Hello,

We build linear axes for packaging machines, some of them vertical. We need a stepper motor with a built-in encoder and holding brake, connected by plugs. We expect to take 10,000 a year.

It bolts to our NEMA 23 plate: pilot 38.1 mm by 1.6, four 5.1 mm holes on a 47.14 mm square, with M5 screws put in from the motor's side. Our coupling takes a 6.35 mm shaft that stands out 20.6 mm, with a flat 15 mm long and 5.8 mm across. The body must stay within 57 mm square and 160 mm behind the plate. The plugs go on one side and stand out 15 mm at most. Mass limit: 1.7 kg.

The motor makes 200 steps a turn, holds 2 Nm and runs up to 1,000 rpm. The shaft end sees 52 N sideways and 15 N along its axis. With the power off, the brake must hold 1 Nm. The encoder gives 500 lines and an index, at 5 V over RS422.

Our cabinet supplies 24 to 48 V for the motor and 24 V, give or take 10%, for the brake. Our cables end in M12 A-coded sockets, 5 poles at 4 A for the motor and 8 poles for the encoder, and an M8 socket with 3 poles for the brake.

Machines are hosed down, so the whole motor, shaft included, must be IP65. It may stand at full current for hours in still air of 45 °C.

We can pay 140 euros each. You make small motors in series, so you know your tools; they must pay for themselves within two years. Final assembly is bench work by hand, and we want no soldering there.

Regards,
Purchasing, linear axes

## Design

**What sizes the motor**

Three cases matter: holding 2 Nm at standstill with both phases on, 52 N across the shaft end, and a hanging load of 1 Nm with no power. The hot standstill sets the temperature grade of everything inside. The 57 mm square fixes the section, so torque has to come from length, and encoder and brake share the same 160 mm.

**Motor, then encoder, then brake**

The body is 56.4 mm square. From the plate come a front shield of 11 mm, a stator stack of 52, a rear housing of 33 with the encoder, a brake cover of 40 and a lid of 2. That is 138 mm, or 140.9 over the screw heads.

I could put the brake next to the motor and the encoder last. The brake takes about 28 mm, so the code disc would sit some 37 mm behind the rear bearing instead of 9, where the shaft wobbles more. With the encoder first, a felt ring keeps brake dust out of it, and the brake is reached by taking off the cover.

**Torque through a 4 A plug**

Fifty rotor teeth give 200 steps with two phases. The stator has eight poles of six teeth. The cable allows 4 A, so I wind for 3.6 A: 25 turns a pole, or 90 ampere-turns. Eighteen turns would keep more torque at speed, but need 90 / 18 = 5 A.

The rotor has four segments, each 11 mm long, and two ring magnets. A magnet offers 646 mm² and feeds about 470 mm² of tooth tips per segment. One magnet between two segments of 22 mm would feed 940 mm², and the flux density in the teeth would halve. The shaft is stainless 303, which is hardly magnetic and doesn't short-circuit the magnets.

**Keeping a 0.06 mm air gap**

The rotor is 34.88 mm in a honed bore of 35. Locating the shields by the stack's stamped outside would use up that gap. Instead, both castings centre in the bore itself on 35 h6 spigots, turned in the same chucking as their bearing seats.

The side load puts 52 × 90.1 / 62 = 76 N on the front 608 bearing, little against its static rating of about 1,370 N. At the end of the shaft's flat, taken as 5.8 mm round, 52 N at 15 mm and 2 Nm together give about 100 MPa, well under the yield of 303. In a turning shaft the side load alternates, with ±41 MPa there and ±45 at the shoulder; doubled for the notches, that is 90 of the roughly 240 MPa that 303 endures.

A wave washer in front presses with 40 N and holds the rear bearing on its shoulder. A 15 N push meets a hard stop, and a 15 N pull stays below the preload. A pull past 40 N moves the shaft up to 0.3 mm, until the washer is flat. With the washer at the rear, the tolerance of the stacks would shift the code disc; here a spacer picked from five lengths takes it up.

**A brake that holds without power**

Six springs press an armature on a floating friction disc; a 24 V coil pulls it back. With 19.4 N a spring, two faces, friction 0.35 and a mean radius of 17.4 mm, it holds 6 × 19.4 × 2 × 0.35 × 0.0174 = 1.42 Nm. With friction of 0.3 and springs 10% weak, 1.09 Nm remain.

A single friction face would be simpler. For 1 Nm at a friction of 0.3 it needs 1 / (0.3 × 0.0174) = 192 N, and I estimate that the hot coil at 21.6 V pulls only 170 N. So there are two faces. Sleeve, disc and armature are held to hundredths, because their lengths set the 0.15 mm gap.

**Encoder between two magnets**

A magnetic encoder would sit between rotor magnets and brake coil and need shielding. I take a reflective optical one: 500 lines at 225 an inch lie on a radius of 8.98 mm. The disc runs 1.35 mm above the sensor, which reads from 0.75 to 1.75; a pull past the preload closes that to a nominal 1.05.

**Heat chooses the small parts**

At 0.92 ohm hot, the phases lose 2 × 3.6² × 0.92 = 24 W, and the brake adds 10 W. The skin, 0.038 m² at about 14 W/m²K, passes 0.53 W/K, so the housing reaches about 45 + 34 / 0.53 = 109 °C. The winding lies some 11 K above that, within the 130 °C of class B. Plugs, sockets and sensor are therefore 125 °C grades, static seals HNBR and the shaft seal FKM.

**Closing it against a hose**

The opening round the shaft leads to a lip seal, 8 × 15 × 3, in front of the bearing. It can't sit much further forward, because the shaft steps down to 6.35 mm there. The lip runs at 0.42 m/s on a ground track. Rings of 1 mm cord seal the stack's faces, the cover and the lid, and every plug has an O-ring. The outer screws have sealing washers.

**Body pieces and the 140 euros**

- Front shield and rear housing are die-cast in A380: walls, bosses and rooms come from the die, and machining is left to fits, faces, seal grooves, holes and threads. Milling them from solid would not suit 140 euros at this volume.
- Housing and cover could be one casting. Its room would lose 40 × tan 2° = 1.4 mm a side to draft over the cover's length, leaving 24.0 mm where the brake's carrier needs 25.1. So the cover is a sawn length of 6063 extrusion, which also saves a larger casting die.
- In steel, the cover alone would add 640 mm² × 40 mm × 5.15 g/cm³ = 132 g. The mass limit speaks for aluminium.
- A motor takes 192 laminations, nearly two million a year, so they are stamped in M400-50A and interlocked.
- Turned parts are the shaft, hub, sleeves, spacer and brake body. The brake's splined hub is sintered.

The corners of shield and stack are cut back to 19 mm from the axis. An M5 head of 8.5 mm needs 4.25 from its hole's centre and has 4.57. The key reaches it from the side.

**Leads without solder at the bench**

The plugs screw straight into the body; a connector box would not stay within 15 mm. The M12 plugs come wired, with small keyed plugs on their leads that pass through the ports. A curved board on the stator joins the phase ends to a header, which reaches through a window in the bearing wall. The M8 plug sits on the cover, just behind the brake. No lead crosses to the rotor.

**Order of assembly and service**

1. Screw the wired M12 plugs into the empty housing. Add stator, rotor and front shield, tighten four M3 tie screws, seal their heads and magnetise the rotor.
2. From behind, fit encoder board, hub with disc, cap and felt. Plug in the leads and lock the brake hub.
3. Slide in the finished brake and screw it down with the brake lifted. Add the cover, connect the brake through its open end, and screw on the lid.

Four screws open the brake for service, and the encoder lies beneath it. The motor section is not meant to be opened.

**Check against the brief**

- Plate, shaft and cable faces: met, with a pilot of 38.1 × 1.6 mm, 5.1 mm holes on 47.14, a 6.345 mm shaft 20.6 long with a flat of 15 × 5.8, and M12 and M8 plugs of 5, 8 and 3 poles. The motor takes 3.6 A of the cable's 4 A.
- Section, length, plugs: met, at 56.4 mm, 140.9 mm and 13.35 mm.
- Mass: met by calculation. The design figure is 1.36 kg, and a tally of the pieces comes nearer 1.47; weigh the first sample.
- 200 steps: met.
- 2 Nm holding: to be tested. I estimate 2.0 to 2.1 Nm, so there is little margin. The driver must be set to 3.6 A. If torque falls short, the stack must grow into the 19 mm still free.
- 1,000 rpm: to be tested. I expect about 1.4 Nm at 48 V and less at 24 V; the 4 A limit costs torque at speed, because it calls for more turns. Please tell us what torque the axis needs there.
- 52 N: shaft and bearings met; air gap to be tested. Tolerances, side load and magnetic pull together leave only about 0.01 mm when hot. If the rotor touches, it must be ground smaller and the lost torque won back in length.
- 15 N: met.
- Brake, 1 Nm: not shown yet. At an assumed friction of 0.3 and with springs 10% weak, 1.05 Nm are left at a worn gap of 0.27 mm; the lining's friction must be measured hot before release. Lifting hot at 21.6 V is to be tested, and stops at a gap of 0.25 to 0.27 mm, so a wear limit below that must be set.
- Encoder, 500 lines and index: met. Supply and signals are to be tested.
- IP65: to be tested.
- 45 °C at full current: to be tested. The winding has only some 10 K in hand, by estimate; if it runs hotter, it needs class F insulation. The weak spot lies outside: your cable sockets must stand about 109 °C too, and derating curves must show that plug and socket carry 3.6 A there. Please name your sockets' type; this stays open until then.
- Safe to touch: missed. A housing that hot burns a hand, so before release the axis needs a perforated guard round the motor. Your 57 mm square leaves only 0.3 mm a side, so the guard has to stand outside it, on the axis. Please tell us how much room there is round the motor and where a guard can be fastened; its distance, its holes and the way out for the cables have to be worked out from that. The heat test must be run with it in place, because it may make the motor hotter and must itself stay cool enough to touch. The model doesn't have this guard.
- No soldering at final assembly: met.
- 140 euros and two years for the tools: not costed. Castings, stampings and the extruded cover serve both, but quotes for parts and tools must settle it before release.

design.py (build123d, millimetres) builds the pieces and their assembly, and ends with product, the parts list, where each made piece names the folder of its shop programs. Its other words: bodies: what moves as one, the first standing still; joins: how the copies of a body hold; joints: a tree, each at 0 in the pose drawn; after: joints that move first; stops: copies that meet at the end of a range; springs: their two ends; cables: drawn only; order: each copy with the way it comes from, and how far; show: about six seconds of the product at work; stands: false if it is held, hung or bolted down; mounted: what a wall, door or bench holds; set: formed after fitting; part_of: the larger machine; in_place: wound, tied or threaded where it sits; carries: the load of its use; yearly: how many are made in a year; spec: the ratings, loads, sizes and flows of such a product; drives: what moves each axis; tools: tool points with their payload; tolerances: datums, sizes and fits that matter, by piece. Part 1 of 3:

FILE: design.py
import math
from functools import cache

from build123d import *


# Sealed two-phase hybrid stepper motor with encoder and holding brake.
# Motor frame: z runs along the shaft from the mounting face to the rear, x toward the plugs, y down.

# ---- Outside
SIDE, CORNER_R = 56.4, 3
FLANGE_T, SHIELD_L, STACK_L, HOUSING_L, COVER_L, LID_T = 5, 11, 52, 33, 40, 2
CHANNEL, CHANNEL_R, LIP_R, CHANNEL_END = 19, 4, 2.5, 5.5  # corner channels: wall from the axis, root, lips, run-out in the housing
FACE_EDGE_R = 1.2
MOUNT_PITCH, MOUNT_D, MOUNT_CHAMFER = 47.14, 5.1, 0.4  # NEMA 23
PILOT_D, PILOT_H, OPENING_D = 38.1, 1.6, 10.5  # NEMA 23
PILOT_RELIEF_W, PILOT_RELIEF_DEPTH = 1, 0.2
TIE_AT, POCKET_W, POCKET_DEPTH = (25.3, -16), 8, 3.3
TIE_CLOCKS = (5, 35, 15, 20)
M12_PITCH, M12_Z, M8_Z = 23, 86.5, 126

# ---- Die castings and cover
STOCK = 0.4  # on machined faces
SKIN_DRAFT, FLANGE_DRAFT = 0.5, 1  # the sides lean in from the parting lines
ROOM_DRAFT, BOSS_DRAFT, ROOT_R = 2, 3, 0.8
LEAD_IN = 0.3
M3_CLEAR, M25_CLEAR = 3.4, 2.9
PAN_HEADS, CAP_HEADS = {2.5: (5, 2.1), 3: (5.6, 2.4)}, {2.5: (4.5, 2)}  # ISO 7045: across, high; ISO 4762: across, key
WINDING_ROOM, WINDING_ROOM_R = 25, 2  # octagon round the end turns, to its flats
SHIELD_ROOM_DEPTH, HOUSING_ROOM_DEPTH, BEARING_WALL = 7, 10.3, 2.2
SPIGOT_D, SPIGOT_L, SPIGOT_RUN_OUT = 35, 1.5, 0.45  # centres in the honed stator bore
SPIGOT_FIT, SEAT_FIT, SEAT_POSITION = "h6", "H5", 0.012  # spigots and bearing seats keep the rotor in the middle of the air gap
BOSS_GROOVE_R, BOSS_GROOVE_W, BOSS_GROOVE_DEPTH = 14.5, 2.9, 5.5  # cored between bearing seat and spigot
FRONT_SEAT_DEPTH, REAR_SEAT_DEPTH = 7.6, 10  # the bearing seats, from the stack faces
RELIEF_D, RELIEF_DEPTH = 17, 0.6  # frees the rear bearing's inner ring
LIP_SEAL_BORE, LIP_SEAL_D, LIP_SEAL_W, LIP_SEAL_FIT = 8, 15, 3, "H8"  # radial shaft seal behind the opening, in front of the wave washer
LIP_SEAL_PRESS, LIP_SEAL_WALL, LIP_T, LIP_GRIP, LIP_SET_BACK, LIP_ROOT_PLAY = 0.2, 0.8, 0.5, 0.2, 0.4, 0.5  # its jacket and its lip
CORD, GROOVE_W, GROOVE_DEPTH = 1, 1.3, 0.78  # housing seals, squeezed by 22%
STACK_SEAL, STACK_SEAL_R, COVER_SEAL, COVER_SEAL_R = 26.35, 3.5, 26.75, 3  # their centre lines
TIE_L, TIE_THREAD_L, TIE_DRILL_L, WASHER_T = 66, 7, 8.5, 0.5  # tie screws, and the sealing washers under all outer screw heads
ENCODER_ROOM, COVER_ROOM = 24.7, 25.4  # half widths at the seam
PORT_SLIT, PORT_LIP_R = 2, 0.4  # the cover's screw ports are open to the inside
COLUMN, COLUMN_R = 20.6, 2  # inner faces of the corner columns
COVER_SCREW_L, COVER_THREAD_L, COVER_DRILL_L = 50, 8.5, 10  # four screws from behind hold lid and cover
CARRIER_SCREW_PITCH, CARRIER_BOSS_D, CARRIER_THREAD_L, CARRIER_DRILL_L = (28, 45.6), 5.2, 7, 8.5
RECESS_DEPTH, RECESS_PLAY, COLUMN_PLAY = 1, 0.1, 0.25  # the carrier's seat
WINDOW_W, WINDOW_IN, WINDOW_OUT = 14, 14, 24  # the motor header passes the bearing wall here; the inner edge lies in the boss's groove
SHAFT_PASS_D, BOARD_PILOT_D, BOARD_PILOT_H = 9, 12, 4
BOARD_SCREW_X, BOARD_BOSS_D, BOARD_BOSS_H, BOARD_PAD_Y, SPOT_D = 20, 5, 2.5, 18, 6
EARTH_AT, EARTH_BOSS_D, EARTH_BOSS_H, EARTH_CLOCK = (-17.5, -14.5), 6.5, 4, -37  # tightening turns the lug against a carrier boss
M12_SEAT, M12_SEAT_D, M8_SEAT = 27.75, 18.2, SIDE / 2  # the plugs' seats, from the axis; the casting is spot-faced

# ---- Stator: wound for 3.6 A a phase, within the 4 A of the motor plug; class B
# The housing runs as hot as the stack, so seals, plugs, sockets, leads and the encoder's parts are 125 C grades
SHEET_T = 0.5
BORE_D, AIR_GAP = 35, 0.06
POLES, POLE_TEETH, ROTOR_TEETH = 8, 6, 50  # 200 steps a turn
TOOTH_PITCH = 360 / ROTOR_TEETH
GAP_D, GAP_SINK = 1.35, 0.1  # round tooth gaps leave teeth of 0.39 pitch
POLE_W, SHOE, YOKE, SLOT_MOUTH, SLOT_R = 5.6, 18.8, 24.7, 1.8, 1.5  # the slots' round corners carry the flux of the outer teeth
LOCK_D, LOCK_H, LOCK_PRESS = 2, 0.25, 0.01  # half-sheared interlocks
STATOR_LOCK_AT = (TIE_AT[0], -TIE_AT[1])
FORMER_PLAY, FORMER_WALL, SLEEVE_DRAFT, FORMER_JOINT = 0.05, 1, 0.5, 0.5  # the formers' sleeves line the slots and meet in the middle of the stack
FORMER_SLEEVE_L, LINER = (STACK_L - FORMER_JOINT) / 2, FORMER_PLAY + FORMER_WALL
FORMER_CAP, FORMER_CAP_R, FORMER_FLANGE_T, FORMER_FLANGE_H, FORMER_DRAFT, FORMER_MOUTH = 1.2, 1, 1.1, 5.5, 0.5, 2
POST_R, POST_L, POST_W, POST_H, POST_ANGLES, REST_ANGLE = 24.5, 3.2, 1.8, 7.3, (157.5, 247.5, 337.5), 292.5  # the rest takes the push on the header
PEG_D, PEG_PROUD, PEG_HEAD_D, PEG_HEAD_H = 1.5, 2.3, 2.8, 0.7  # before and after hot staking
COIL_BUILD, COIL_EDGE_R = 3.8, 0.3  # six nested layers of four turns of 0.67 wire
LAYER_W = 3  # the sixth lies against the yoke, and leaves the needle its way
TOP_LAYER_W, TOP_LAYER_T = 0.7, 0.6  # one more turn at the yoke, clear of the former's posts
COIL_INSET = LINER + FORMER_SLEEVE_L * math.tan(math.radians(SLEEVE_DRAFT))
COIL_IN, COIL_OUT, COIL_HALF = SHOE + COIL_INSET, YOKE - COIL_INSET, POLE_W / 2 + COIL_INSET
JUNCTION_T, JUNCTION_IN, JUNCTION_OUT, JUNCTION_ARC, PEG_HOLE_D = 1.6, 18.6, 24.2, (150, 345), 1.7
COIL_END_R, COIL_END_SIDE, COIL_END_HOLE_D = 21.8, 7, 1
COIL_ENDS = {"A1": (180, 1), "B1": (225, -1), "A2": (270, 1), "B2": (315, -1)}  # pole, and its side
HEADER_Y, HEADER_PITCH, HEADER_HOLE_D = -20.4, 2.54, 1  # Samtec Mini Mate in two rows
HEADER_SIZE, HEADER_MATED_H, HEADER_WELL = (6, 6, 9), 13, (2, 2, 6)  # its wired plug, 10.1 across corners, passes the M12 port
HEADER_PIN_D, CONTACT_SIZE, CONTACT_GRIP = 0.7, (1.2, 1.5), 0.003

# ---- Rotor
ROTOR_D, SEGMENT_L, ROTOR_LOCK_R = BORE_D - 2 * AIR_GAP, 11, 11
# five holes lighten the rotor and take the pins that clock its segments in the press; they lie ten teeth apart, so a segment is right on any pin
FIXTURE_HOLE_COUNT, FIXTURE_HOLE_D, FIXTURE_HOLE_R = 5, 7.6, 10.5
MAGNET_BORE, MAGNET_D, MAGNET_T = 8.8, 30, 1.5
ROTOR_BORE, ROTOR_PRESS = 8.5, 0.02
SHAFT_COLLAR_D, UNDERCUT_W, UNDERCUT_DEPTH = 11, 1, 0.15  # the segments stop on one side of the collar, the rear bearing on the other
ROTOR_CLEAR = 1  # between the rotor and the front shield's boss
END_PLAY = 0.3  # a pull past the preload ends on the flat wave washer, with the code disc still clear of its board's parts
BEARING_BORE, BEARING_D, BEARING_W, JOURNAL_PRESS = 8, 22, 7, 0.005  # 608-2Z on k5 journals
RACE_D, BALL_D = 12.5, 4
SPACER_D, SPACER_BORE, SPACER_EDGE = 11, 8.1, 0.2  # the middle one of five lengths, 0.2 apart, that take up the stacks' tolerance
# the washer, in front, holds the rear bearing on its shoulder, which takes any push on the shaft; the stacks' tolerance reaches neither encoder nor brake
WAVE_H, WAVE_T, WAVE_D = 0.8, 0.3, (17, 21.7)  # 40 N of preload; it springs back from flat
WAVE_ROOM = WAVE_T + END_PLAY
SHAFT_D, SHAFT_OUT, FLAT_ACROSS, FLAT_L, SHAFT_CHAMFER = 6.345, 20.6, 5.8, 15, 0.5  # 1/4 inch shaft, NEMA 23
SHOULDER_Z, SHOULDER_R = 1.2, 0.6
LIP_TRACK_D, LIP_TRACK_END, LIP_TRACK_FIT, LIP_TRACK_RA = 7.97, 4.5, "h9", 0.4  # plunge-ground for the seal's lip; the bearing passes over it freely
CENTRE_D, CENTRE_MOUTH, CENTRE_DEPTH = 1.6, 3, 3.2
TAIL_D, TAIL_BORE, TAIL_FLAT = 5.97, 6, 5.5
ENCODER_FLAT_L, SET_SCREW_L = 5, 3

# ---- Encoder
ENCODER_BOARD_T, ENCODER_BOARD_PLAY, BOARD_HOLE_D = 1.6, 0.1, 2.7
ENCODER_BOARD_HALF = [(23.3, -3.5), (23.3, 3.5), (9, 23)]  # passes between the fitted M12 plugs
TRACK_R, SENSOR_SIZE, SENSOR_GAP = 8.98, (4, 4, 1.05), 1.35  # 500 lines at 225 an inch; the sensor reads across 0.75 to 1.75
SOCKET_Y, SOCKET_PITCH, SOCKET_SIZE, SOCKET_MATED_H = 19.2, 1.27, (13.35, 4.45, 5.6), 8.5  # Samtec Tiger Eye in one row
DISC_D, DISC_BORE, DISC_T = 22, 10, 0.2
HUB_D, HUB_L, HUB_FLANGE_D, HUB_FLANGE_T, HUB_PILOT_D, HUB_PILOT_L = 12, 20.2, 18, 1, 9.95, 0.4
HUB_SCREW_H = 17.2  # the set screw stands above the housing's rim
CAP_R, CAP_STRETCH, CAP_CORNER_R, CAP_H, CAP_WALL, CAP_DRAFT = 15.5, 1.5, 6, 6.8, 1.2, 1  # one corner is drawn out over the line driver
CAP_EAR_W, CAP_NECK_BORE = 6, 13
FELT_BORE, FELT_D, FELT_T, FELT_ROOM = 11.9, 17.5, 3, 2.6

# ---- Brake, rated 1 N m: 6 springs of 19.4 N x 2 faces x 0.35 x 17.4 mm = 1.42 N m, and 1.09 with a friction of 0.3 and springs 10% weak
# At 130 C and 21.6 V the coil pulls 170 N across the widest new gap of 0.19, and lifts until wear has opened it to 0.27
CARRIER_HALF, CARRIER_T, CARRIER_R, CARRIER_BORE = 25.1, 2, 2, 18
BRAKE_D, BRAKE_L, BRAKE_BORE, BRAKE_SPIGOT_D, BRAKE_SPIGOT_L = 48, 16, 13, 17.9, 1.8  # the hub turns inside body and armature
BRAKE_CIRCLE_R, BRAKE_THREAD_L, BRAKE_DRILL_L = 21.5, 5.5, 7
BRAKE_MOUNT_ANGLE, SLEEVE_ANGLE, SPRING_ANGLE, SPRINGS = 0, 45, 15, 6
COIL_POCKET_IN, COIL_POCKET_OUT, COIL_POCKET_DEPTH = 22, 38, 13
LEAD_SLOT_W, LEAD_SLOT_DEPTH, LEAD_SLOT_ANGLE = 4.5, 8, 225  # open to the pole face: splices and leads go in with the coil
GROMMET_T, GROMMET_LIP, GROMMET_BORE, GROMMET_PITCH, GROMMET_PRESS = 2, 0.6, 1.2, 1.6, 0.08
SPOOL_L, SPOOL_BORE, SPOOL_CORE_D, SPOOL_D, SPOOL_CHEEK, SPOOL_CHEEK_RIM, SPOOL_SLIT = 12.2, 22.3, 24.3, 37.6, 1, 0.85, 1.5
BRAKE_COIL_D, POTTING_SINK = 36.6, 0.2  # 1100 turns of 0.2 wire, 57 ohm, and their tape
SPRING_D, SPRING_WIRE, SPRING_COILS, SPRING_FREE, SPRING_POCKET_D, SPRING_POCKET_DEPTH = 3.2, 0.6, 12, 14.25, 3.4, 11
BRAKE_GAP, ARMATURE_T, LINING_T, PLATE_T = 0.15, 2.8, 3, 1.9
FACED_BAND, GROUND_BAND = 0.02, 0.01  # plus or minus, on the sleeves, disc and armature that set the gap
PLATE_STRIP, PLATE_D, PLATE_EAR_D, DOME_D, DOME_H = 2, 41, 7, 15, 2.6
SLEEVE_D, SLEEVE_BORE, SLEEVE_EDGE, NOTCH_W, NOTCH_R = 4.3, 2.6, 0.15, 4.45, 1.5  # 0.4 degrees of play
SLEEVE_L = BRAKE_GAP + ARMATURE_T + LINING_T
LINING_D, LINING_IN, LINING_RELIEF = 37.6, 32, 0.2
# brake hub: its spline has 0.8 degrees of play in the disc, and bears on it with 25 MPa if only half the teeth carry
SPLINE_TEETH, SPLINE_W, SPLINE_ROOT, SPLINE_D, SPLINE_R, SPLINE_PLAY, SPLINE_TIP_PLAY = 8, 2, 9.6, 12, 0.25, 0.04, 0.1
SPLINE_L, SPLINE_PAST, SPLINE_LEAD_IN, COLLAR_L = 6.5, 1.5, 0.5, 6  # it stands out of the disc on both sides, by more than the end play
PUNCH_LAND = 0.15
BRAKE_SOCKET_AT, BRAKE_SOCKET_PEG, BRAKE_SOCKET_SIZE, BRAKE_LEAD_PITCH, BRAKE_LEAD_H = (-3, -21.3), 2.5, (8, 5.6, 5.9), 2, 3.8

# ---- Plugs: M12 x 1 A-coded to IEC 61076-2-101, M8 x 1 to IEC 61076-2-104; heights from their seats
M12 = dict(d=12, neck=10.6, flange=13.2, base=3.3, start=4.9, end=12.6, tip=13.8, lip=10.4, body=9.4, mouth=8.3, floor=5.3, pin_tip=12, stub=4.5, flats=17, corners=18, ring=(13, 1.5))
M8 = dict(d=8, neck=7, flange=8.8, base=2, start=2.5, end=7.5, tip=8.5, lip=6.7, body=6, mouth=5.3, floor=2, pin_tip=8.3, stub=3, flats=10, corners=11.3, ring=(8, 0.8))
PLUG_PITCH, KEY_ANGLE, COLLAR_CLOCK = 1, -45, -6
RING_ROOM_W, RING_ROOM_H = 1.14, 0.83  # the O-rings' grooves, in cords
CUP_L = 3  # solder cups

# ---- Stations along the motor
STACK_END = SHIELD_L + STACK_L
SEAM = STACK_END + HOUSING_L
LID_Z = SEAM + COVER_L
LENGTH = LID_Z + LID_T
LIP_SEAL_Z = SHIELD_L - FRONT_SEAT_DEPTH - LIP_SEAL_W
FRONT_BEARING_Z = SHIELD_L - FRONT_SEAT_DEPTH + WAVE_ROOM
ROTOR_Z = SHIELD_L + SPIGOT_L + ROTOR_CLEAR
ROTOR_END = ROTOR_Z + 4 * SEGMENT_L + 2 * MAGNET_T
SPACER_L = ROTOR_Z - FRONT_BEARING_Z - BEARING_W
REAR_BEARING_Z = STACK_END + REAR_SEAT_DEPTH - BEARING_W
ROOM_FLOOR = HOUSING_ROOM_DEPTH + BEARING_WALL
JUNCTION_Z = STACK_END + POST_H
ENCODER_BOARD_Z = STACK_END + ROOM_FLOOR + BOARD_BOSS_H
ENCODER_TOP = ENCODER_BOARD_Z + ENCODER_BOARD_T
DISC_Z = ENCODER_TOP + SENSOR_SIZE[2] + SENSOR_GAP
HUB_Z = DISC_Z + DISC_T - HUB_PILOT_L
HUB_SCREW_Z = HUB_Z + HUB_SCREW_H
EARTH_Z = STACK_END + ROOM_FLOOR + EARTH_BOSS_H
CARRIER_Z = SEAM - RECESS_DEPTH
BRAKE_Z = CARRIER_Z + CARRIER_T
FELT_Z = BRAKE_Z - BRAKE_SPIGOT_L - FELT_ROOM
POLE_FACE = BRAKE_Z + BRAKE_L
LINING_Z = POLE_FACE + BRAKE_GAP + ARMATURE_T
PLATE_Z = POLE_FACE + SLEEVE_L
BRAKE_HUB_END = PLATE_Z + SPLINE_PAST
BRAKE_HUB_Z = BRAKE_HUB_END - SPLINE_L - COLLAR_L
SET_SCREW_Z = BRAKE_HUB_Z + COLLAR_L / 2
SHAFT_END = BRAKE_HUB_END - 0.5
STATOR_SHEETS, SEGMENT_SHEETS = round(STACK_L / SHEET_T), round(SEGMENT_L / SHEET_T)
# north, south, south, north: the south teeth stand half a pitch further on
SEGMENTS = [(ROTOR_Z + k * SEGMENT_L + (k + 1) // 2 * MAGNET_T, TOOTH_PITCH / 2 * (k in (1, 2))) for k in range(4)]

UP = (Align.CENTER, Align.CENTER, Align.MIN)
DOWN = (Align.CENTER, Align.CENTER, Align.MAX)


def tan(degrees):
    return math.tan(math.radians(degrees))


def polar(r, degrees, across=0):
    """The point r out along a direction, and across to its left."""
    c, s = math.cos(math.radians(degrees)), math.sin(math.radians(degrees))
    return (r * c - across * s, r * s + across * c)


def ring_of(count, r, start=0, across=0):
    return [polar(r, start + k * 360 / count, across) for k in range(count)]


def grid_of(dx, dy):
    return [(i * dx / 2, j * dy / 2) for i, j in ((1, 1), (-1, 1), (-1, -1), (1, -1))]


def level(z):
    return Plane.XY.offset(z)


def edges_at(part, z):
    return part.edges().filter_by(lambda e: abs(e.bounding_box().min.Z - z) < 1e-3 and abs(e.bounding_box().max.Z - z) < 1e-3)


TIES = ring_of(4, TIE_AT[0], across=TIE_AT[1])
CORNER_HOLES = grid_of(MOUNT_PITCH, MOUNT_PITCH)
CARRIER_SCREWS = grid_of(*CARRIER_SCREW_PITCH)
BOARD_SCREWS = ring_of(2, BOARD_SCREW_X)
STATOR_LOCKS = ring_of(4, STATOR_LOCK_AT[0], across=STATOR_LOCK_AT[1])
ROTOR_LOCKS, FIXTURE_HOLES = ring_of(FIXTURE_HOLE_COUNT, ROTOR_LOCK_R), ring_of(FIXTURE_HOLE_COUNT, FIXTURE_HOLE_R, 180 / FIXTURE_HOLE_COUNT)
STATOR_GAPS = [polar(BORE_D / 2 + GAP_SINK, p * 360 / POLES + (k - POLE_TEETH / 2) * TOOTH_PITCH) for p in range(POLES) for k in range(1, POLE_TEETH)]
ROTOR_GAPS = ring_of(ROTOR_TEETH, ROTOR_D / 2 - GAP_SINK, TOOTH_PITCH / 2)
POSTS = [polar(POST_R, a) for a in POST_ANGLES]
POST_PLACES = [Location(polar(POST_R, a), a) for a in (*POST_ANGLES, REST_ANGLE)]
COIL_PADS = {name: polar(COIL_END_R, pole, side * COIL_END_SIDE) for name, (pole, side) in COIL_ENDS.items()}
HEADER_PINS = grid_of(HEADER_PITCH, HEADER_PITCH)
HEADER_PADS = [(x, HEADER_Y + y) for x, y in HEADER_PINS]
SOCKET_PINS = [(k - 3.5) * SOCKET_PITCH for k in range(8)]
BRAKE_MOUNTS = ring_of(3, BRAKE_CIRCLE_R, BRAKE_MOUNT_ANGLE)
SLEEVES = ring_of(3, BRAKE_CIRCLE_R, SLEEVE_ANGLE)
SPRING_SEATS = ring_of(SPRINGS, BRAKE_CIRCLE_R, SPRING_ANGLE)
MOTOR_PINS = ring_of(4, 2.5, KEY_ANGLE - 45) + [(0, 0)]
ENCODER_PINS = [polar(2.75, KEY_ANGLE + 33 + 49 * k) for k in (6, 0, 1, 2, 3, 4, 5)] + [(0, 0)]
BRAKE_PINS = [(-0.4, 1.7), (-0.4, -1.7), (1.4, 0)]
# what each pin carries, and the colour of its lead; then the same along the boards' sockets
MOTOR_SIGNALS = {"A1": "brown", "A2": "white", "B1": "blue", "B2": "black"}
ENCODER_SIGNALS = {"A+": "white", "A-": "brown", "B+": "green", "B-": "yellow", "GND": "grey", "N-": "pink", "N+": "blue", "+5V": "red"}
HEADER_SIGNALS = ("B2", "A1", "B1", "A2")
SOCKET_SIGNALS = ("B-", "GND", "B+", "+5V", "N-", "A-", "N+", "A+")


# ================================================================ Sections

def cross_section():
    """The square with its four corner channels."""
    with BuildSketch() as s:
        Rectangle(SIDE, 2 * CHANNEL)
        Rectangle(2 * CHANNEL, SIDE)
        fillet(s.vertices().filter_by(lambda v: abs(abs(v.X) - abs(v.Y)) > 1), LIP_R)
        fillet(s.vertices().filter_by(lambda v: abs(abs(v.X) - abs(v.Y)) < 1e-3), CHANNEL_R)
    return s.sketch


def octagon(to_flats, r=0):
    with BuildSketch() as s:
        RegularPolygon(to_flats, POLES, major_radius=False, rotation=180 / POLES)
        if r:
            fillet(s.vertices(), r)
    return s.sketch


def rounded_square(half, r):
    with BuildSketch() as s:
        RectangleRounded(2 * half, 2 * half, r)
    return s.sketch


def notched_square(half, column, r_out, r_in, bosses=False):
    """A square that gives way to the four corner columns, and to the carrier's screw bosses."""
    with BuildSketch() as s:
        Rectangle(2 * half, 2 * half)
        with GridLocations(SIDE, SIDE, 2, 2):
            RectangleRounded(SIDE - 2 * column, SIDE - 2 * column, r_in, mode=Mode.SUBTRACT)
        if bosses:
            with GridLocations(CARRIER_SCREW_PITCH[0], SIDE, 2, 2):
                SlotCenterToCenter(SIDE - CARRIER_SCREW_PITCH[1], CARRIER_BOSS_D, rotation=90, mode=Mode.SUBTRACT)
        fillet(s.vertices().filter_by(lambda v: max(abs(v.X), abs(v.Y)) > half - 1e-3), r_out)
    return s.sketch


def drafted(section, z, height, angle):
    """A section at z, drawn out by height (up or down) with its sides leaning in."""
    with BuildPart() as p:
        extrude(level(z) * section, amount=height, dir=(0, 0, 1))
        draft(p.faces().filter_by(lambda f: abs(f.normal_at().Z) < 1e-6), level(z), math.copysign(angle, height))
    return p.part


def turned(points):
    """A half section, (radius, z), to revolve about z."""
    with BuildSketch(Plane.XZ) as s:
        Polygon(*points, align=None)
    return s.sketch


def bush_section(bore, d, length, inner=0.0, outer=0.0, z=0.0):
    """The half section of a bush, chamfered at both ends."""
    a, b, end = bore / 2, d / 2, z + length
    points = [(a, z + inner), (a + inner, z), (b - outer, z), (b, z + outer), (b, end - outer), (b - outer, end), (a + inner, end), (a, end - inner)]
    return turned(list(dict.fromkeys(points)))


def blind_hole(d, depth, core, drilled):
    """A tapped hole from z = 0 down, with its lead-in, its tap drill and the drill's point."""
    with BuildPart() as p:
        revolve(turned([(0, 0), (d / 2 + 0.1, 0), (d / 2, -0.1), (d / 2, -depth), (core / 2, -depth), (core / 2, -drilled), (0, -drilled - core / 2 / tan(70))]), Axis.Z)
    return p.part


# ================================================================ Die castings

def bearing_boss(room_depth):
    """Seat and spigot as cast, with a groove between them; z runs from the stack face into the casting."""
    tip, foot, half = -SPIGOT_L - STOCK, room_depth + 1, BOSS_GROOVE_W / 2
    lean = (BOSS_GROOVE_DEPTH - tip) * tan(BOSS_DRAFT)
    with BuildPart() as p:
        with BuildSketch(Plane.XZ) as s:
            Polygon((0, tip), (BOSS_GROOVE_R - half, tip), (BOSS_GROOVE_R - half + lean, BOSS_GROOVE_DEPTH), (BOSS_GROOVE_R + half - lean, BOSS_GROOVE_DEPTH),
                    (BOSS_GROOVE_R + half, tip), (SPIGOT_D / 2 + LEAD_IN, tip), (SPIGOT_D / 2 + LEAD_IN + (foot - tip) * tan(ROOM_DRAFT), foot), (0, foot), align=None)
            fillet(s.vertices().filter_by(lambda v: abs(v.Y - BOSS_GROOVE_DEPTH) < 1e-3), ROOT_R)
        revolve(axis=Axis.Z)
    return p.part


def winding_room(depth, seat_depth):
    """The room round the end turns and the cored bearing seat."""
    with BuildPart() as p:
        add(drafted(octagon(WINDING_ROOM, WINDING_ROOM_R), -STOCK, depth + STOCK, ROOM_DRAFT))
        add(bearing_boss(depth), mode=Mode.SUBTRACT)
        fillet(edges_at(p, depth), ROOT_R)
        with BuildSketch(level(-SPIGOT_L - STOCK)):
            Circle(BEARING_D / 2 - LEAD_IN)
        extrude(amount=seat_depth + SPIGOT_L, taper=ROOM_DRAFT)
        fillet(edges_at(p, seat_depth - STOCK), ROOT_R)
    return p.part


def shield_room():
    """The front shield's winding room, with the cored seat of the shaft seal."""
    with BuildPart() as p:
        add(winding_room(SHIELD_ROOM_DEPTH, FRONT_SEAT_DEPTH))
        with BuildSketch(level(FRONT_SEAT_DEPTH - STOCK)):
            Circle(LIP_SEAL_D / 2 - LEAD_IN)
        extrude(amount=LIP_SEAL_W, taper=BOSS_DRAFT)
        fillet(edges_at(p, FRONT_SEAT_DEPTH + LIP_SEAL_W - STOCK), ROOT_R)
    return p.part


def stack_face_cuts(seat_depth, recess_d, recess_depth):
    """What the lathe and the mill take from the side that faces the stack; the recess lies under the bearing seat."""
    r, seat, tip, floor = SPIGOT_D / 2, BEARING_D / 2, -SPIGOT_L, seat_depth + recess_depth
    with BuildPart() as p:
        revolve(turned([(0, -3), (SIDE, -3), (SIDE, 0), (r + 2, 0), (r + 2, SPIGOT_RUN_OUT), (r, SPIGOT_RUN_OUT), (r, tip + LEAD_IN), (r - LEAD_IN, tip), (seat + 0.5, tip), (seat, tip + 0.5), (seat, seat_depth),
                        (recess_d / 2, seat_depth), (recess_d / 2, floor), (0, floor)]), Axis.Z)
        extrude(octagon(STACK_SEAL + GROOVE_W / 2, STACK_SEAL_R + GROOVE_W / 2) - octagon(STACK_SEAL - GROOVE_W / 2, STACK_SEAL_R - GROOVE_W / 2), amount=GROOVE_DEPTH)
    return p.part


SHIELD_BACK = Plane((0, 0, SHIELD_L), x_dir=(1, 0, 0), z_dir=(0, 0, -1))


def screw_pocket():
    """The pocket of a tie screw, open to the flange's edge."""
    with BuildPart() as p:
        with BuildSketch(mode=Mode.PRIVATE) as s:
            with Locations((TIE_AT[0] + POCKET_W / 2, TIE_AT[1])):
                SlotCenterToCenter(POCKET_W, POCKET_W + 2 * tan(BOSS_DRAFT))
        add(drafted(s.sketch, -1, POCKET_DEPTH + 1, BOSS_DRAFT))
        fillet(edges_at(p, POCKET_DEPTH), 0.5)
    return p.part


@cache
def front_shield_casting():
    """Parted at the back of the flange."""
    with BuildPart() as p:
        add(drafted(rounded_square(SIDE / 2, CORNER_R), FLANGE_T, -FLANGE_T - STOCK, FLANGE_DRAFT))
        fillet(edges_at(p, -STOCK), FACE_EDGE_R)
        add(drafted(cross_section(), FLANGE_T, SHIELD_L - FLANGE_T + STOCK, FLANGE_DRAFT))
        fillet(edges_at(p, SHIELD_L + STOCK), ROOT_R)
        with BuildSketch():
            Circle(PILOT_D / 2 + STOCK)
        extrude(amount=-PILOT_H, taper=BOSS_DRAFT)
        add(SHIELD_BACK * bearing_boss(SHIELD_ROOM_DEPTH))
        add(SHIELD_BACK * shield_room(), mode=Mode.SUBTRACT)
        pocket = screw_pocket()
        with PolarLocations(0, 4):
            add(pocket, mode=Mode.SUBTRACT)
    return p.part


def make_front_shield():
    with BuildPart() as p:
        add(front_shield_casting())
        r = PILOT_D / 2
        revolve(turned([(SIDE, 0), (r + PILOT_RELIEF_W, 0), (r + PILOT_RELIEF_W, PILOT_RELIEF_DEPTH), (r, PILOT_RELIEF_DEPTH), (r, LEAD_IN - PILOT_H),
                        (r - LEAD_IN, -PILOT_H), (r - LEAD_IN, -3), (SIDE, -3)]), Axis.Z, mode=Mode.SUBTRACT)
        add(SHIELD_BACK * stack_face_cuts(FRONT_SEAT_DEPTH, LIP_SEAL_D, LIP_SEAL_W), mode=Mode.SUBTRACT)
        chamfer(edges_at(p, LIP_SEAL_Z + LIP_SEAL_W).sort_by(SortBy.LENGTH)[0], LEAD_IN)  # the seal's lead-in
        Hole(OPENING_D / 2)
        with Locations(Plane.XY.rotated((180, 0, 0))):
            with GridLocations(MOUNT_PITCH, MOUNT_PITCH, 2, 2):
                CounterSinkHole(MOUNT_D / 2, MOUNT_D / 2 + MOUNT_CHAMFER, depth=FLANGE_T + 1, counter_sink_angle=90)
        with Locations(*TIES):
            Hole(M3_CLEAR / 2)
    return p.part


def channel_end():
    """The ball-cornered end of a corner channel."""
    with BuildPart() as p:
        with Locations((CHANNEL, CHANNEL, CHANNEL_END)):
            Box(20, 20, 20, align=(Align.MIN, Align.MIN, Align.MAX))
        fillet(p.edges(), CHANNEL_R)
    return p.part


@cache
def housing_skin():
    with BuildPart() as p:
        add(drafted(rounded_square(SIDE / 2, CORNER_R), HOUSING_L + STOCK, -HOUSING_L - 2 * STOCK, SKIN_DRAFT))
        end = channel_end()
        with PolarLocations(0, 4):
            add(end, mode=Mode.SUBTRACT)
        on_side = lambda v: max(abs(v.X), abs(v.Y)) > SIDE / 2 - CORNER_R / 2 and min(abs(v.X), abs(v.Y)) > CHANNEL - 0.1
        fillet(p.edges().filter_by(lambda e: 0 < (e @ 0.5).Z < CHANNEL_END + 0.1 and all(on_side(e @ t) for t in (0, 0.5, 1))), LIP_R)
    return p.part


@cache
def encoder_room():
    """The room behind the bearing wall, with its columns and bosses."""
    with BuildPart() as p:
        add(drafted(notched_square(ENCODER_ROOM, COLUMN, 1.8, COLUMN_R, bosses=True), HOUSING_L + STOCK, ROOM_FLOOR - HOUSING_L - STOCK, ROOM_DRAFT))
        fillet(edges_at(p, ROOM_FLOOR), ROOT_R)
    return p.part


def housing_boss(d, height):
    """A boss on the bearing wall, with a flared foot."""
    foot = d / 2 + height * tan(BOSS_DRAFT)
    with BuildPart() as p:
        with BuildSketch(Plane.XZ) as s:
            Polygon((0, ROOM_FLOOR - 1), (foot + 1, ROOM_FLOOR - 1), (foot + 1, ROOM_FLOOR), (foot, ROOM_FLOOR), (d / 2, ROOM_FLOOR + height), (0, ROOM_FLOOR + height), align=None)
            fillet(s.vertices().sort_by_distance((foot, ROOM_FLOOR))[0], ROOT_R)
        revolve(axis=Axis.Z)
    return p.part


@cache
def rear_housing_casting():
    """Parted at the seam."""
    with BuildPart() as p:
        add(housing_skin())
        add(bearing_boss(HOUSING_ROOM_DEPTH))
        add(winding_room(HOUSING_ROOM_DEPTH, REAR_SEAT_DEPTH), mode=Mode.SUBTRACT)
        add(encoder_room(), mode=Mode.SUBTRACT)
        # bosses for the encoder board, its pilot and the earth screw
        with Locations(*BOARD_SCREWS, (0, BOARD_PAD_Y)):
            add(housing_boss(BOARD_BOSS_D, BOARD_BOSS_H + STOCK))
        with Locations(EARTH_AT):
            add(housing_boss(EARTH_BOSS_D, EARTH_BOSS_H + STOCK))
        add(housing_boss(BOARD_PILOT_D + 2 * LEAD_IN, BOARD_PILOT_H))
        # window for the motor header, through wall and spigot
        with BuildSketch(level(-SPIGOT_L - STOCK)):
            lean = (ROOM_FLOOR + SPIGOT_L + STOCK) * tan(ROOM_DRAFT)
            with Locations((0, -(WINDOW_IN + WINDOW_OUT) / 2)):
                RectangleRounded(WINDOW_W + 2 * lean, WINDOW_OUT - WINDOW_IN + 2 * lean, 1.5)
        extrude(amount=ROOM_FLOOR + SPIGOT_L + STOCK + ROOT_R, taper=ROOM_DRAFT, mode=Mode.SUBTRACT)
    return p.part


def plug_plane(seat, y, z):
    """A plug's seat: its z points out of the motor, its x to the rear."""
    return Plane((seat, y, z), x_dir=(0, 0, 1), z_dir=(1, 0, 0))


def plug_port(d, seat_d):
    """Spot face, lead-in and fine thread of a plug."""
    with BuildPart() as p:
        revolve(turned([(0, 1), (seat_d / 2, 1), (seat_d / 2, 0), (d / 2 + 0.1, 0), (d / 2, -0.1), (d / 2, -5), (0, -5)]), Axis.Z)
    return p.part


def carrier_recess():
    return notched_square(CARRIER_HALF + RECESS_PLAY, COLUMN, CARRIER_R, COLUMN_R)


def cover_groove():
    return rounded_square(COVER_SEAL + GROOVE_W / 2, COVER_SEAL_R + GROOVE_W / 2) - rounded_square(COVER_SEAL - GROOVE_W / 2, COVER_SEAL_R - GROOVE_W / 2)


def make_rear_housing():
    with BuildPart() as p:
        add(rear_housing_casting())
        add(stack_face_cuts(REAR_SEAT_DEPTH, RELIEF_D, RELIEF_DEPTH), mode=Mode.SUBTRACT)
        Hole(SHAFT_PASS_D / 2)
        with Locations(*[Location((x, y, 0), (180, 0, 0)) for x, y in TIES]):
            add(blind_hole(3, TIE_THREAD_L, 2.5, TIE_DRILL_L), mode=Mode.SUBTRACT)
        # rear face with the seal groove and the carrier's recess
        split(bisect_by=level(HOUSING_L), keep=Keep.BOTTOM)
        extrude(level(HOUSING_L) * cover_groove(), amount=-GROOVE_DEPTH, mode=Mode.SUBTRACT)
        extrude(level(HOUSING_L) * carrier_recess(), amount=-RECESS_DEPTH, mode=Mode.SUBTRACT)
        with Locations(*[(x, y, HOUSING_L) for x, y in CORNER_HOLES]):
            add(blind_hole(3, COVER_THREAD_L, 2.5, COVER_DRILL_L), mode=Mode.SUBTRACT)
        with Locations(*[(x, y, HOUSING_L - RECESS_DEPTH) for x, y in CARRIER_SCREWS]):
            add(blind_hole(2.5, CARRIER_THREAD_L, 2.05, CARRIER_DRILL_L), mode=Mode.SUBTRACT)
        # faced bosses, pilot and threads for the encoder board and the earth lug
        with BuildSketch(level(ROOM_FLOOR + BOARD_BOSS_H)):
            with Locations(*BOARD_SCREWS, (0, BOARD_PAD_Y)):
                Circle(SPOT_D / 2)
        extrude(amount=1, mode=Mode.SUBTRACT)
        with Locations((*EARTH_AT, ROOM_FLOOR + EARTH_BOSS_H)):
            Cylinder(SPOT_D / 2 + 1, 1, align=UP, mode=Mode.SUBTRACT)
        r, top = BOARD_PILOT_D / 2, ROOM_FLOOR + BOARD_PILOT_H
        revolve(turned([(r, ROOM_FLOOR + BOARD_BOSS_H), (r + 1, ROOM_FLOOR + BOARD_BOSS_H), (r + 1, top), (r - LEAD_IN, top), (r, top - LEAD_IN)]), Axis.Z, mode=Mode.SUBTRACT)
        for places, d in ((BOARD_SCREWS, 2.5), ([EARTH_AT], 3)):
            with Locations(*[(x, y, HOUSING_ROOM_DEPTH - 1) for x, y in places]):
                Cylinder(d / 2, 10, align=UP, mode=Mode.SUBTRACT)
        with Locations(*[plug_plane(M12_SEAT, side * M12_PITCH / 2, M12_Z - STACK_END) for side in (-1, 1)]):
            add(plug_port(M12["d"], M12_SEAT_D), mode=Mode.SUBTRACT)
    return p.part


# ================================================================ Cover

def cover_section():
    """An extruded tube with a screw port in each corner."""
    with BuildSketch() as s:
        add(rounded_square(SIDE / 2, CORNER_R))
        # the room round the brake, and the ports
        add(notched_square(COVER_ROOM, COLUMN, COLUMN_R, PORT_SLIT / 2), mode=Mode.SUBTRACT)
        with PolarLocations(math.hypot(*CORNER_HOLES[0]), 4, 45):
            Circle(M3_CLEAR / 2, mode=Mode.SUBTRACT)
            Rectangle(2 * M3_CLEAR, PORT_SLIT, align=(Align.MAX, Align.CENTER), mode=Mode.SUBTRACT)
        fillet(s.vertices().filter_by(lambda v: abs(abs(abs(v.X) - abs(v.Y)) - PORT_SLIT / math.sqrt(2)) < 1e-3), PORT_LIP_R)
    return s.sketch


def make_brake_cover():
    with BuildPart() as p:
        extrude(cover_section(), amount=COVER_L)
        extrude(level(COVER_L) * cover_groove(), amount=-GROOVE_DEPTH, mode=Mode.SUBTRACT)
        with Locations(plug_plane(M8_SEAT, 0, M8_Z - SEAM)):
            add(plug_port(M8["d"], M8["corners"]), mode=Mode.SUBTRACT)
    return p.part


def make_end_lid():
    with BuildPart() as p:
        extrude(rounded_square(SIDE / 2, CORNER_R), amount=LID_T)
        with Locations(*CORNER_HOLES):
            Hole(M3_CLEAR / 2)
    return p.part


# ================================================================ Stator

def slot_section(inset=0.0, r=SLOT_R):
    """The winding slot between the poles at 0 and 45 degrees."""
    pole, shoe, yoke, between = POLE_W / 2 + inset, SHOE + inset, YOKE - inset, 180 / POLES
    with BuildSketch() as s:
        Polygon((shoe, pole), (yoke, pole), (yoke, yoke * tan(between)), polar(yoke, 2 * between, -pole), polar(shoe, 2 * between, -pole), (shoe, shoe * tan(between)), align=None)
        fillet(s.vertices(), r)
    return s.sketch


def slot_mouth(width):
    with BuildSketch() as s:
        with PolarLocations(SHOE, 1, 180 / POLES):
            Rectangle(7, width)
    return s.sketch


@cache
def stator_section():
    slot = slot_section() + slot_mouth(SLOT_MOUTH)
    with BuildSketch() as s:
        add(cross_section())
        # bore, slots, teeth and tie holes
        Circle(BORE_D / 2, mode=Mode.SUBTRACT)
        with PolarLocations(0, POLES):
            add(slot, mode=Mode.SUBTRACT)
        with Locations(*STATOR_GAPS):
            Circle(GAP_D / 2, mode=Mode.SUBTRACT)
        with Locations(*TIES):
            Circle(M3_CLEAR / 2, mode=Mode.SUBTRACT)
    return s.sketch


def lamination(section, locks, last):
    """A sheet whose half-sheared pegs press into the next; the last of a stack has holes for them."""
    with BuildPart() as p:
        extrude(section, amount=SHEET_T)
        with Locations(*locks):
            Cylinder(LOCK_D / 2, SHEET_T if last else LOCK_H, align=UP, mode=Mode.SUBTRACT)
        if not last:
            with Locations(*[(x, y, SHEET_T) for x, y in locks]):
                Cylinder((LOCK_D + LOCK_PRESS) / 2, LOCK_H, align=UP)
    return p.part


def make_stator_sheet():
    return lamination(stator_section(), STATOR_LOCKS, last=False)


def make_stator_end_sheet():
    return lamination(stator_section(), STATOR_LOCKS, last=True)


def sleeve_room():
    """The inside of a former's sleeve, which narrows like its outside."""
    return drafted(slot_section(LINER, SLOT_R - FORMER_WALL), 0, -FORMER_SLEEVE_L, SLEEVE_DRAFT)


def post_slits():
    """Under each post the sleeve is slit, between its two coils, for the steel that forms the post's foot."""
    with BuildPart() as p:
        with BuildSketch():
            with Locations(*POST_PLACES):
                with Locations((POST_L / 2, 0)):
                    Rectangle(2 * POST_L, POST_W)
        extrude(amount=-FORMER_SLEEVE_L - 1, taper=-SLEEVE_DRAFT)
    return p.part

@cache
def coil_former(posts):
    """z = 0 lies on the stack: sleeves line the slots below it, caps and flanges carry the end turns above."""
    inner, outer = SHOE + LINER, YOKE - LINER
    shoe_half = lambda x: x * tan(180 / POLES) - FORMER_MOUTH / 2 / math.cos(math.pi / POLES)
    with BuildPart() as pole:
        add(drafted(slot_section(FORMER_PLAY), 0, -FORMER_SLEEVE_L, SLEEVE_DRAFT))
        add(sleeve_room(), mode=Mode.SUBTRACT)
        extrude(slot_mouth(FORMER_MOUTH), amount=-FORMER_SLEEVE_L - 1, taper=-SLEEVE_DRAFT, mode=Mode.SUBTRACT)
        with BuildSketch(Plane.YZ.offset(inner - 0.5)) as cap:
            Rectangle(POLE_W + 2 * LINER, FORMER_CAP, align=(Align.CENTER, Align.MIN))
            fillet(cap.vertices().group_by(Axis.Y)[-1], FORMER_CAP_R)
        extrude(amount=outer - inner + 1)
        with BuildSketch():
            x = inner - FORMER_FLANGE_T
            Polygon((x, -shoe_half(x)), (inner, -shoe_half(inner)), (inner, shoe_half(inner)), (x, shoe_half(x)), align=None)
        extrude(amount=FORMER_FLANGE_H, taper=FORMER_DRAFT)
    with BuildPart() as p:
        add(drafted(octagon(outer + FORMER_FLANGE_T, WINDING_ROOM_R) - octagon(outer), 0, FORMER_FLANGE_H, FORMER_DRAFT))
        with PolarLocations(0, POLES):
            add(pole.solids())
        if posts:
            add(post_slits(), mode=Mode.SUBTRACT)
            with BuildSketch():
                with Locations(*POST_PLACES):
                    SlotOverall(POST_L, POST_W)
            extrude(amount=POST_H, taper=FORMER_DRAFT)
            with Locations(*[(x, y, POST_H) for x, y in POSTS]):
                Cylinder(PEG_D / 2, JUNCTION_T, align=UP)
    return p.part


def make_front_former():
    return coil_former(posts=False)


def rear_former_blank():
    """As moulded, with straight pegs."""
    with BuildPart() as p:
        add(coil_former(posts=True))
        with Locations(*[(x, y, POST_H + JUNCTION_T) for x, y in POSTS]):
            Cylinder(PEG_D / 2, PEG_PROUD, align=UP)
        chamfer(edges_at(p, POST_H + JUNCTION_T + PEG_PROUD), LEAD_IN)
    return p.part


def make_rear_former():
    """Its pegs are staked over the junction board."""
    with BuildPart() as p:
        add(coil_former(posts=True))
        with Locations(*[(x, y, POST_H + JUNCTION_T) for x, y in POSTS]):
            Cylinder(PEG_HEAD_D / 2, PEG_HEAD_H, align=UP)
        fillet(edges_at(p, POST_H + JUNCTION_T + PEG_HEAD_H), 0.5)
    return p.part


def make_coil():
    """Needle-wound tight on the sleeves and caps of both formers, on the pole along x."""
    with BuildPart() as p:
        for start, build in ((COIL_IN, COIL_BUILD - TOP_LAYER_T), (COIL_OUT - LAYER_W, COIL_BUILD), (COIL_OUT - TOP_LAYER_W, COIL_BUILD + TOP_LAYER_T)):
            with BuildSketch(Plane.YZ.offset(start)):
                RectangleRounded(2 * (COIL_HALF + build), STACK_L + 2 * (FORMER_CAP + build), FORMER_CAP_R + build)
                RectangleRounded(2 * COIL_HALF, STACK_L + 2 * FORMER_CAP, FORMER_CAP_R, mode=Mode.SUBTRACT)
            extrude(amount=COIL_OUT - start)
        flanks = p.faces().filter_by(Axis.X).sort_by(Axis.X)
        steps = [edge for flank in flanks[1:-1] for edge in flank.outer_wire().edges()]
        fillet([*flanks[0].edges(), *steps, *flanks[-1].edges()], COIL_EDGE_R)
    return p.part


def junction_outline():
    start, end = JUNCTION_ARC
    with BuildSketch() as s:
        add(octagon(JUNCTION_OUT, WINDING_ROOM_R))
        Circle(JUNCTION_IN, mode=Mode.SUBTRACT)
        with Locations((0, HEADER_Y)):
            Rectangle(WINDOW_W, HEADER_SIZE[1])
        Polygon((0, 0), *[polar(SIDE, end + k * (360 + start - end) / 3) for k in range(4)], align=None, mode=Mode.SUBTRACT)
    return s.sketch


def make_junction_board():
    """Joins the four phase ends to the header."""
    with BuildPart() as p:
        extrude(junction_outline(), amount=JUNCTION_T)
        for places, d in ((POSTS, PEG_HOLE_D), (COIL_PADS.values(), COIL_END_HOLE_D), (HEADER_PADS, HEADER_HOLE_D)):
            with Locations(*places):
                Hole(d / 2)
    return p.part


def make_motor_header():
    """Four wells, and a latch pocket that keys the plug."""
    length, width, height = HEADER_SIZE
    with BuildPart() as p:
        Box(length, width, height, align=UP)
        with Locations((-length / 2 - 1.4, 0, height)):
            Box(2.8, 5.2, 5, align=DOWN)
            Box(1.8, 4.2, 5, align=DOWN, mode=Mode.SUBTRACT)
        with Locations(*[(x, y, height) for x, y in HEADER_PINS]):
            Box(*HEADER_WELL, align=DOWN, mode=Mode.SUBTRACT)
            Hole((HEADER_PIN_D - CONTACT_GRIP) / 2)
    return p.part


def make_header_pin():
    """With its solder tail."""
    with BuildPart() as p:
        Cylinder(HEADER_PIN_D / 2, HEADER_SIZE[2] - 1, align=UP)
        Cylinder(HEADER_HOLE_D / 2 - 0.03, JUNCTION_T + 0.9, align=DOWN)
        chamfer(edges_at(p, HEADER_SIZE[2] - 1), 0.2)
    return p.part


def make_crimp_contact():
    """Grips a header pin, and takes a lead at its top."""
    with BuildPart() as p:
        with Locations((0, 0, HEADER_MATED_H - HEADER_SIZE[2])):
            Box(CONTACT_SIZE[0] + CONTACT_GRIP, CONTACT_SIZE[1] + CONTACT_GRIP, 9.3, align=DOWN)
        Cylinder((HEADER_PIN_D - CONTACT_GRIP) / 2, HEADER_WELL[2], align=DOWN, mode=Mode.SUBTRACT)
    return p.part


def make_motor_lead_plug():
    length, width, height = HEADER_SIZE
    with BuildPart() as p:
        Box(length, width, HEADER_MATED_H - height, align=UP)
        with Locations(*HEADER_PINS):
            Box(HEADER_WELL[0] - 0.1, HEADER_WELL[1] - 0.1, HEADER_WELL[2] - 0.5, align=DOWN)
            Box(*CONTACT_SIZE, HEADER_MATED_H, mode=Mode.SUBTRACT)
        with Locations((-length / 2 - 1, 0, 1.5)):
            Box(2, 3.8, 1, align=UP)
        with Locations((-length / 2 - 1.7, 0, -4)):
            Box(0.8, 3.8, 8, align=UP)
    return p.part


# ================================================================ Rotor

@cache
def rotor_section():
    with BuildSketch() as s:
        Circle(ROTOR_D / 2)
        Circle(ROTOR_BORE / 2, mode=Mode.SUBTRACT)
        with Locations(*FIXTURE_HOLES):
            Circle(FIXTURE_HOLE_D / 2, mode=Mode.SUBTRACT)
        with Locations(*ROTOR_GAPS):
            Circle(GAP_D / 2, mode=Mode.SUBTRACT)
    return s.sketch


def make_rotor_sheet():
    return lamination(rotor_section(), ROTOR_LOCKS, last=False)


def make_rotor_end_sheet():
    return lamination(rotor_section(), ROTOR_LOCKS, last=True)


def bush(*sizes, **more):
    with BuildPart() as p:
        revolve(bush_section(*sizes, **more), Axis.Z)
    return p.part


def make_magnet():
    """Magnetised along the shaft."""
    return bush(MAGNET_BORE, MAGNET_D, MAGNET_T, 0.2, 0.2)


def make_rotor_spacer():
    return bush(SPACER_BORE, SPACER_D, SPACER_L, LEAD_IN, SPACER_EDGE)


JOURNAL_D, ROTOR_SEAT_D = BEARING_BORE + JOURNAL_PRESS, ROTOR_BORE + ROTOR_PRESS
UNDERCUTS = [(ROTOR_BORE - 2 * UNDERCUT_DEPTH, ROTOR_END - UNDERCUT_W), (BEARING_BORE - 2 * UNDERCUT_DEPTH, REAR_BEARING_Z)]


def centre_hole():
    """60 degree centre, from z = 0 down."""
    with BuildPart() as p:
        r = CENTRE_D / 2
        revolve(turned([(0, 0), (CENTRE_MOUTH / 2, 0), (r, (r - CENTRE_MOUTH / 2) / tan(30)), (r, r / tan(59) - CENTRE_DEPTH), (0, -CENTRE_DEPTH)]), Axis.Z)
    return p.part


def make_shaft():
    """z = 0 lies in the mounting face."""
    nose, track, journal, seat, tail, c = SHAFT_D / 2, LIP_TRACK_D / 2, JOURNAL_D / 2, ROTOR_SEAT_D / 2, TAIL_D / 2, SHAFT_CHAMFER
    with BuildPart() as p:
        with BuildSketch(Plane.XZ) as s:
            Polygon((0, -SHAFT_OUT), (nose - c, -SHAFT_OUT), (nose, c - SHAFT_OUT), (nose, SHOULDER_Z), (journal - 0.2, SHOULDER_Z), (track, SHOULDER_Z + 0.5),
                    (track, LIP_TRACK_END), (journal, LIP_TRACK_END),  # the seal's track
                    (journal, ROTOR_Z), (seat, ROTOR_Z + 0.5), (seat, ROTOR_END), (journal, ROTOR_END),  # rotor seat
                    (journal, HUB_Z - 0.5), (journal - 0.2, HUB_Z), (tail, HUB_Z), (tail, SHAFT_END - c), (tail - c, SHAFT_END), (0, SHAFT_END), align=None)  # tail
            fillet(s.vertices().sort_by_distance((nose, SHOULDER_Z))[0], SHOULDER_R)
        revolve(axis=Axis.Z)
        # the collar, with an undercut on each side
        revolve(bush_section(TAIL_D, SHAFT_COLLAR_D, REAR_BEARING_Z - ROTOR_END, outer=LEAD_IN, z=ROTOR_END), Axis.Z)
        for d, z in UNDERCUTS:
            revolve(bush_section(d, SHAFT_COLLAR_D, UNDERCUT_W, z=z), Axis.Z, mode=Mode.SUBTRACT)
        with Locations(Location((0, 0, -SHAFT_OUT), (180, 0, 0)), Location((0, 0, SHAFT_END))):
            add(centre_hole(), mode=Mode.SUBTRACT)
        with Locations((FLAT_ACROSS - nose, 0, -SHAFT_OUT)):
            Box(2, SHAFT_D, FLAT_L, align=(Align.MIN, Align.CENTER, Align.MIN), mode=Mode.SUBTRACT)
        # flats for the encoder hub and the brake hub
        for z, length in ((HUB_SCREW_Z - ENCODER_FLAT_L / 2, ENCODER_FLAT_L), (BRAKE_HUB_Z, SHAFT_END - BRAKE_HUB_Z)):
            with Locations((TAIL_FLAT - tail, 0, z)):
                Box(2, TAIL_D, length, align=(Align.MIN, Align.CENTER, Align.MIN), mode=Mode.SUBTRACT)
    return p.part


def make_bearing_inner():
    """With its raceway."""
    with BuildPart() as p:
        revolve(bush_section(BEARING_BORE, RACE_D, BEARING_W), Axis.Z)
        with Locations((0, 0, BEARING_W / 2)):
            Torus((BEARING_BORE + BEARING_D) / 4, BALL_D / 2 + 0.03, mode=Mode.SUBTRACT)
    return p.part


def make_bearing_outer():
    """Outer ring with its balls and shields."""
    with BuildPart() as p:
        revolve(bush_section(RACE_D + 0.5, BEARING_D, BEARING_W, outer=LEAD_IN), Axis.Z)
        with Locations((0, 0, BEARING_W / 2)):
            Torus((BEARING_BORE + BEARING_D) / 4, BALL_D / 2)
    return p.part


def make_wave_washer():
    rise = WAVE_H - WAVE_T
    wave = lambda d, start: Edge.make_spline([Vector(*polar(d / 2, start + a), rise * (1 - math.cos(math.radians(3 * a))) / 2) for a in range(0, 121, 10)],
                                             [Vector(*polar(0, start + a, 1)) for a in (0, 120)])
    with BuildPart() as p:
        for start in (0, 120, 240):
            extrude(Face.make_surface_from_curves(wave(WAVE_D[0], start), wave(WAVE_D[1], start)), amount=WAVE_T, dir=(0, 0, 1))
    return p.part


# ================================================================ Encoder

def cap_section(inset=0.0):
    """The encoder cap's foot."""
    r = CAP_R - inset
    with BuildSketch() as s:
        with Locations((-CAP_STRETCH / 2, 0)):
            SlotCenterToCenter(CAP_STRETCH, 2 * r)
        Rectangle(r + CAP_STRETCH, r, align=(Align.MAX, Align.MIN))
        fillet(s.vertices().sort_by_distance((-SIDE, SIDE))[0], CAP_CORNER_R - inset)
    return s.sketch


def encoder_outline():
    with BuildSketch() as s:
        Polygon(*ENCODER_BOARD_HALF, *[(-x, y) for x, y in reversed(ENCODER_BOARD_HALF)], align=None)
        add(cap_section())
        fillet(s.vertices().filter_by(lambda v: v.Y > -CAP_R / 2), 2)
        Circle(BOARD_PILOT_D / 2 + ENCODER_BOARD_PLAY, mode=Mode.SUBTRACT)
    return s.sketch


def make_encoder_board():
    """Carries the sensor and the RS422 line driver."""
    with BuildPart() as p:
        extrude(encoder_outline(), amount=ENCODER_BOARD_T)
        with Locations(*BOARD_SCREWS):
            Hole(BOARD_HOLE_D / 2)
    return p.part


def make_sensor():
    """Lamp and detector in one flat, leadless case; they lie on one radius of the disc, along its lines."""
    with BuildPart() as p:
        Box(*SENSOR_SIZE, align=UP)
    return p.part


def make_encoder_socket():
    length, width, height = SOCKET_SIZE
    with BuildPart() as p:
        Box(length, width, height, align=UP)
        with Locations((0, 0, height)):
            Box(length - 2, width - 1.4, height - 1, align=DOWN, mode=Mode.SUBTRACT)
            with Locations((0, -width / 2)):
                Box(5, 2, height - 1, align=DOWN, mode=Mode.SUBTRACT)
    return p.part


def make_encoder_lead_plug():
    """Its latch rib keys it in the socket."""
    length, width, height = SOCKET_SIZE
    with BuildPart() as p:
        Box(length - 1.97, width - 1.37, SOCKET_MATED_H - 1, align=UP)
        with Locations((0, 0.4 - width / 2)):
            Box(4.8, 0.8, SOCKET_MATED_H - 1, align=UP)
    return p.part


def make_code_disc():
    return bush(DISC_BORE, DISC_D, DISC_T)


def radial(angle, r, z):
    """A plane whose z points away from the axis."""
    return Plane((*polar(r, angle), z), x_dir=(0, 0, 1), z_dir=(*polar(1, angle), 0))


def make_encoder_hub():
    """The disc is bonded to the flange, on the pilot."""
    a, back = TAIL_BORE / 2, HUB_PILOT_L + HUB_FLANGE_T
    with BuildPart() as p:
        revolve(turned([(a, LEAD_IN), (a + LEAD_IN, 0), (HUB_PILOT_D / 2, 0), (HUB_PILOT_D / 2, HUB_PILOT_L), (HUB_FLANGE_D / 2, HUB_PILOT_L), (HUB_FLANGE_D / 2, back),
                        (HUB_D / 2, back), (HUB_D / 2, HUB_L - LEAD_IN), (HUB_D / 2 - LEAD_IN, HUB_L), (a, HUB_L)]), Axis.Z)
        with Locations(radial(0, 0, HUB_SCREW_H)):
            Cylinder(1.5, HUB_D, align=UP, mode=Mode.SUBTRACT)
    return p.part


def make_encoder_cap():
    """Shuts disc and sensor in on the board, and keeps the leads off all that turns; its neck carries the felt ring."""
    roof, top = CAP_H - CAP_WALL, FELT_Z - ENCODER_TOP
    neck, lean = CAP_NECK_BORE / 2, (top - roof) * tan(CAP_DRAFT)
    with BuildPart() as p:
        add(drafted(cap_section(), 0, CAP_H, CAP_DRAFT))
        fillet(edges_at(p, CAP_H), 1.5 * CAP_WALL)
        with BuildSketch():
            SlotCenterToCenter(2 * BOARD_SCREW_X, CAP_EAR_W)
        extrude(amount=CAP_WALL, taper=CAP_DRAFT)
        fillet(edges_at(p, CAP_WALL).filter_by(lambda e: abs((e @ 0.5).Y) < CAP_EAR_W / 2 - 0.5 and abs((e @ 0.5).X) < BOARD_SCREW_X), CAP_WALL / 3)
        add(drafted(cap_section(CAP_WALL), 0, roof, CAP_DRAFT), mode=Mode.SUBTRACT)
        fillet(edges_at(p, roof), CAP_WALL / 2)
        with Locations((0, 0, roof)):
            Cone(neck + CAP_WALL + lean, neck + CAP_WALL, top - roof, align=UP)
            Cone(neck + lean, neck, top - roof, align=UP, mode=Mode.SUBTRACT)
        fillet(edges_at(p, CAP_H).sort_by_distance((0, 0, CAP_H))[0], CAP_WALL / 2)
        with Locations(*BOARD_SCREWS):
            Hole(BOARD_HOLE_D / 2)
    return p.part


def make_felt_ring():
    """Squeezed between cap and brake, it wipes the encoder hub and stops the brake's dust."""
    return bush(FELT_BORE, FELT_D, FELT_T)
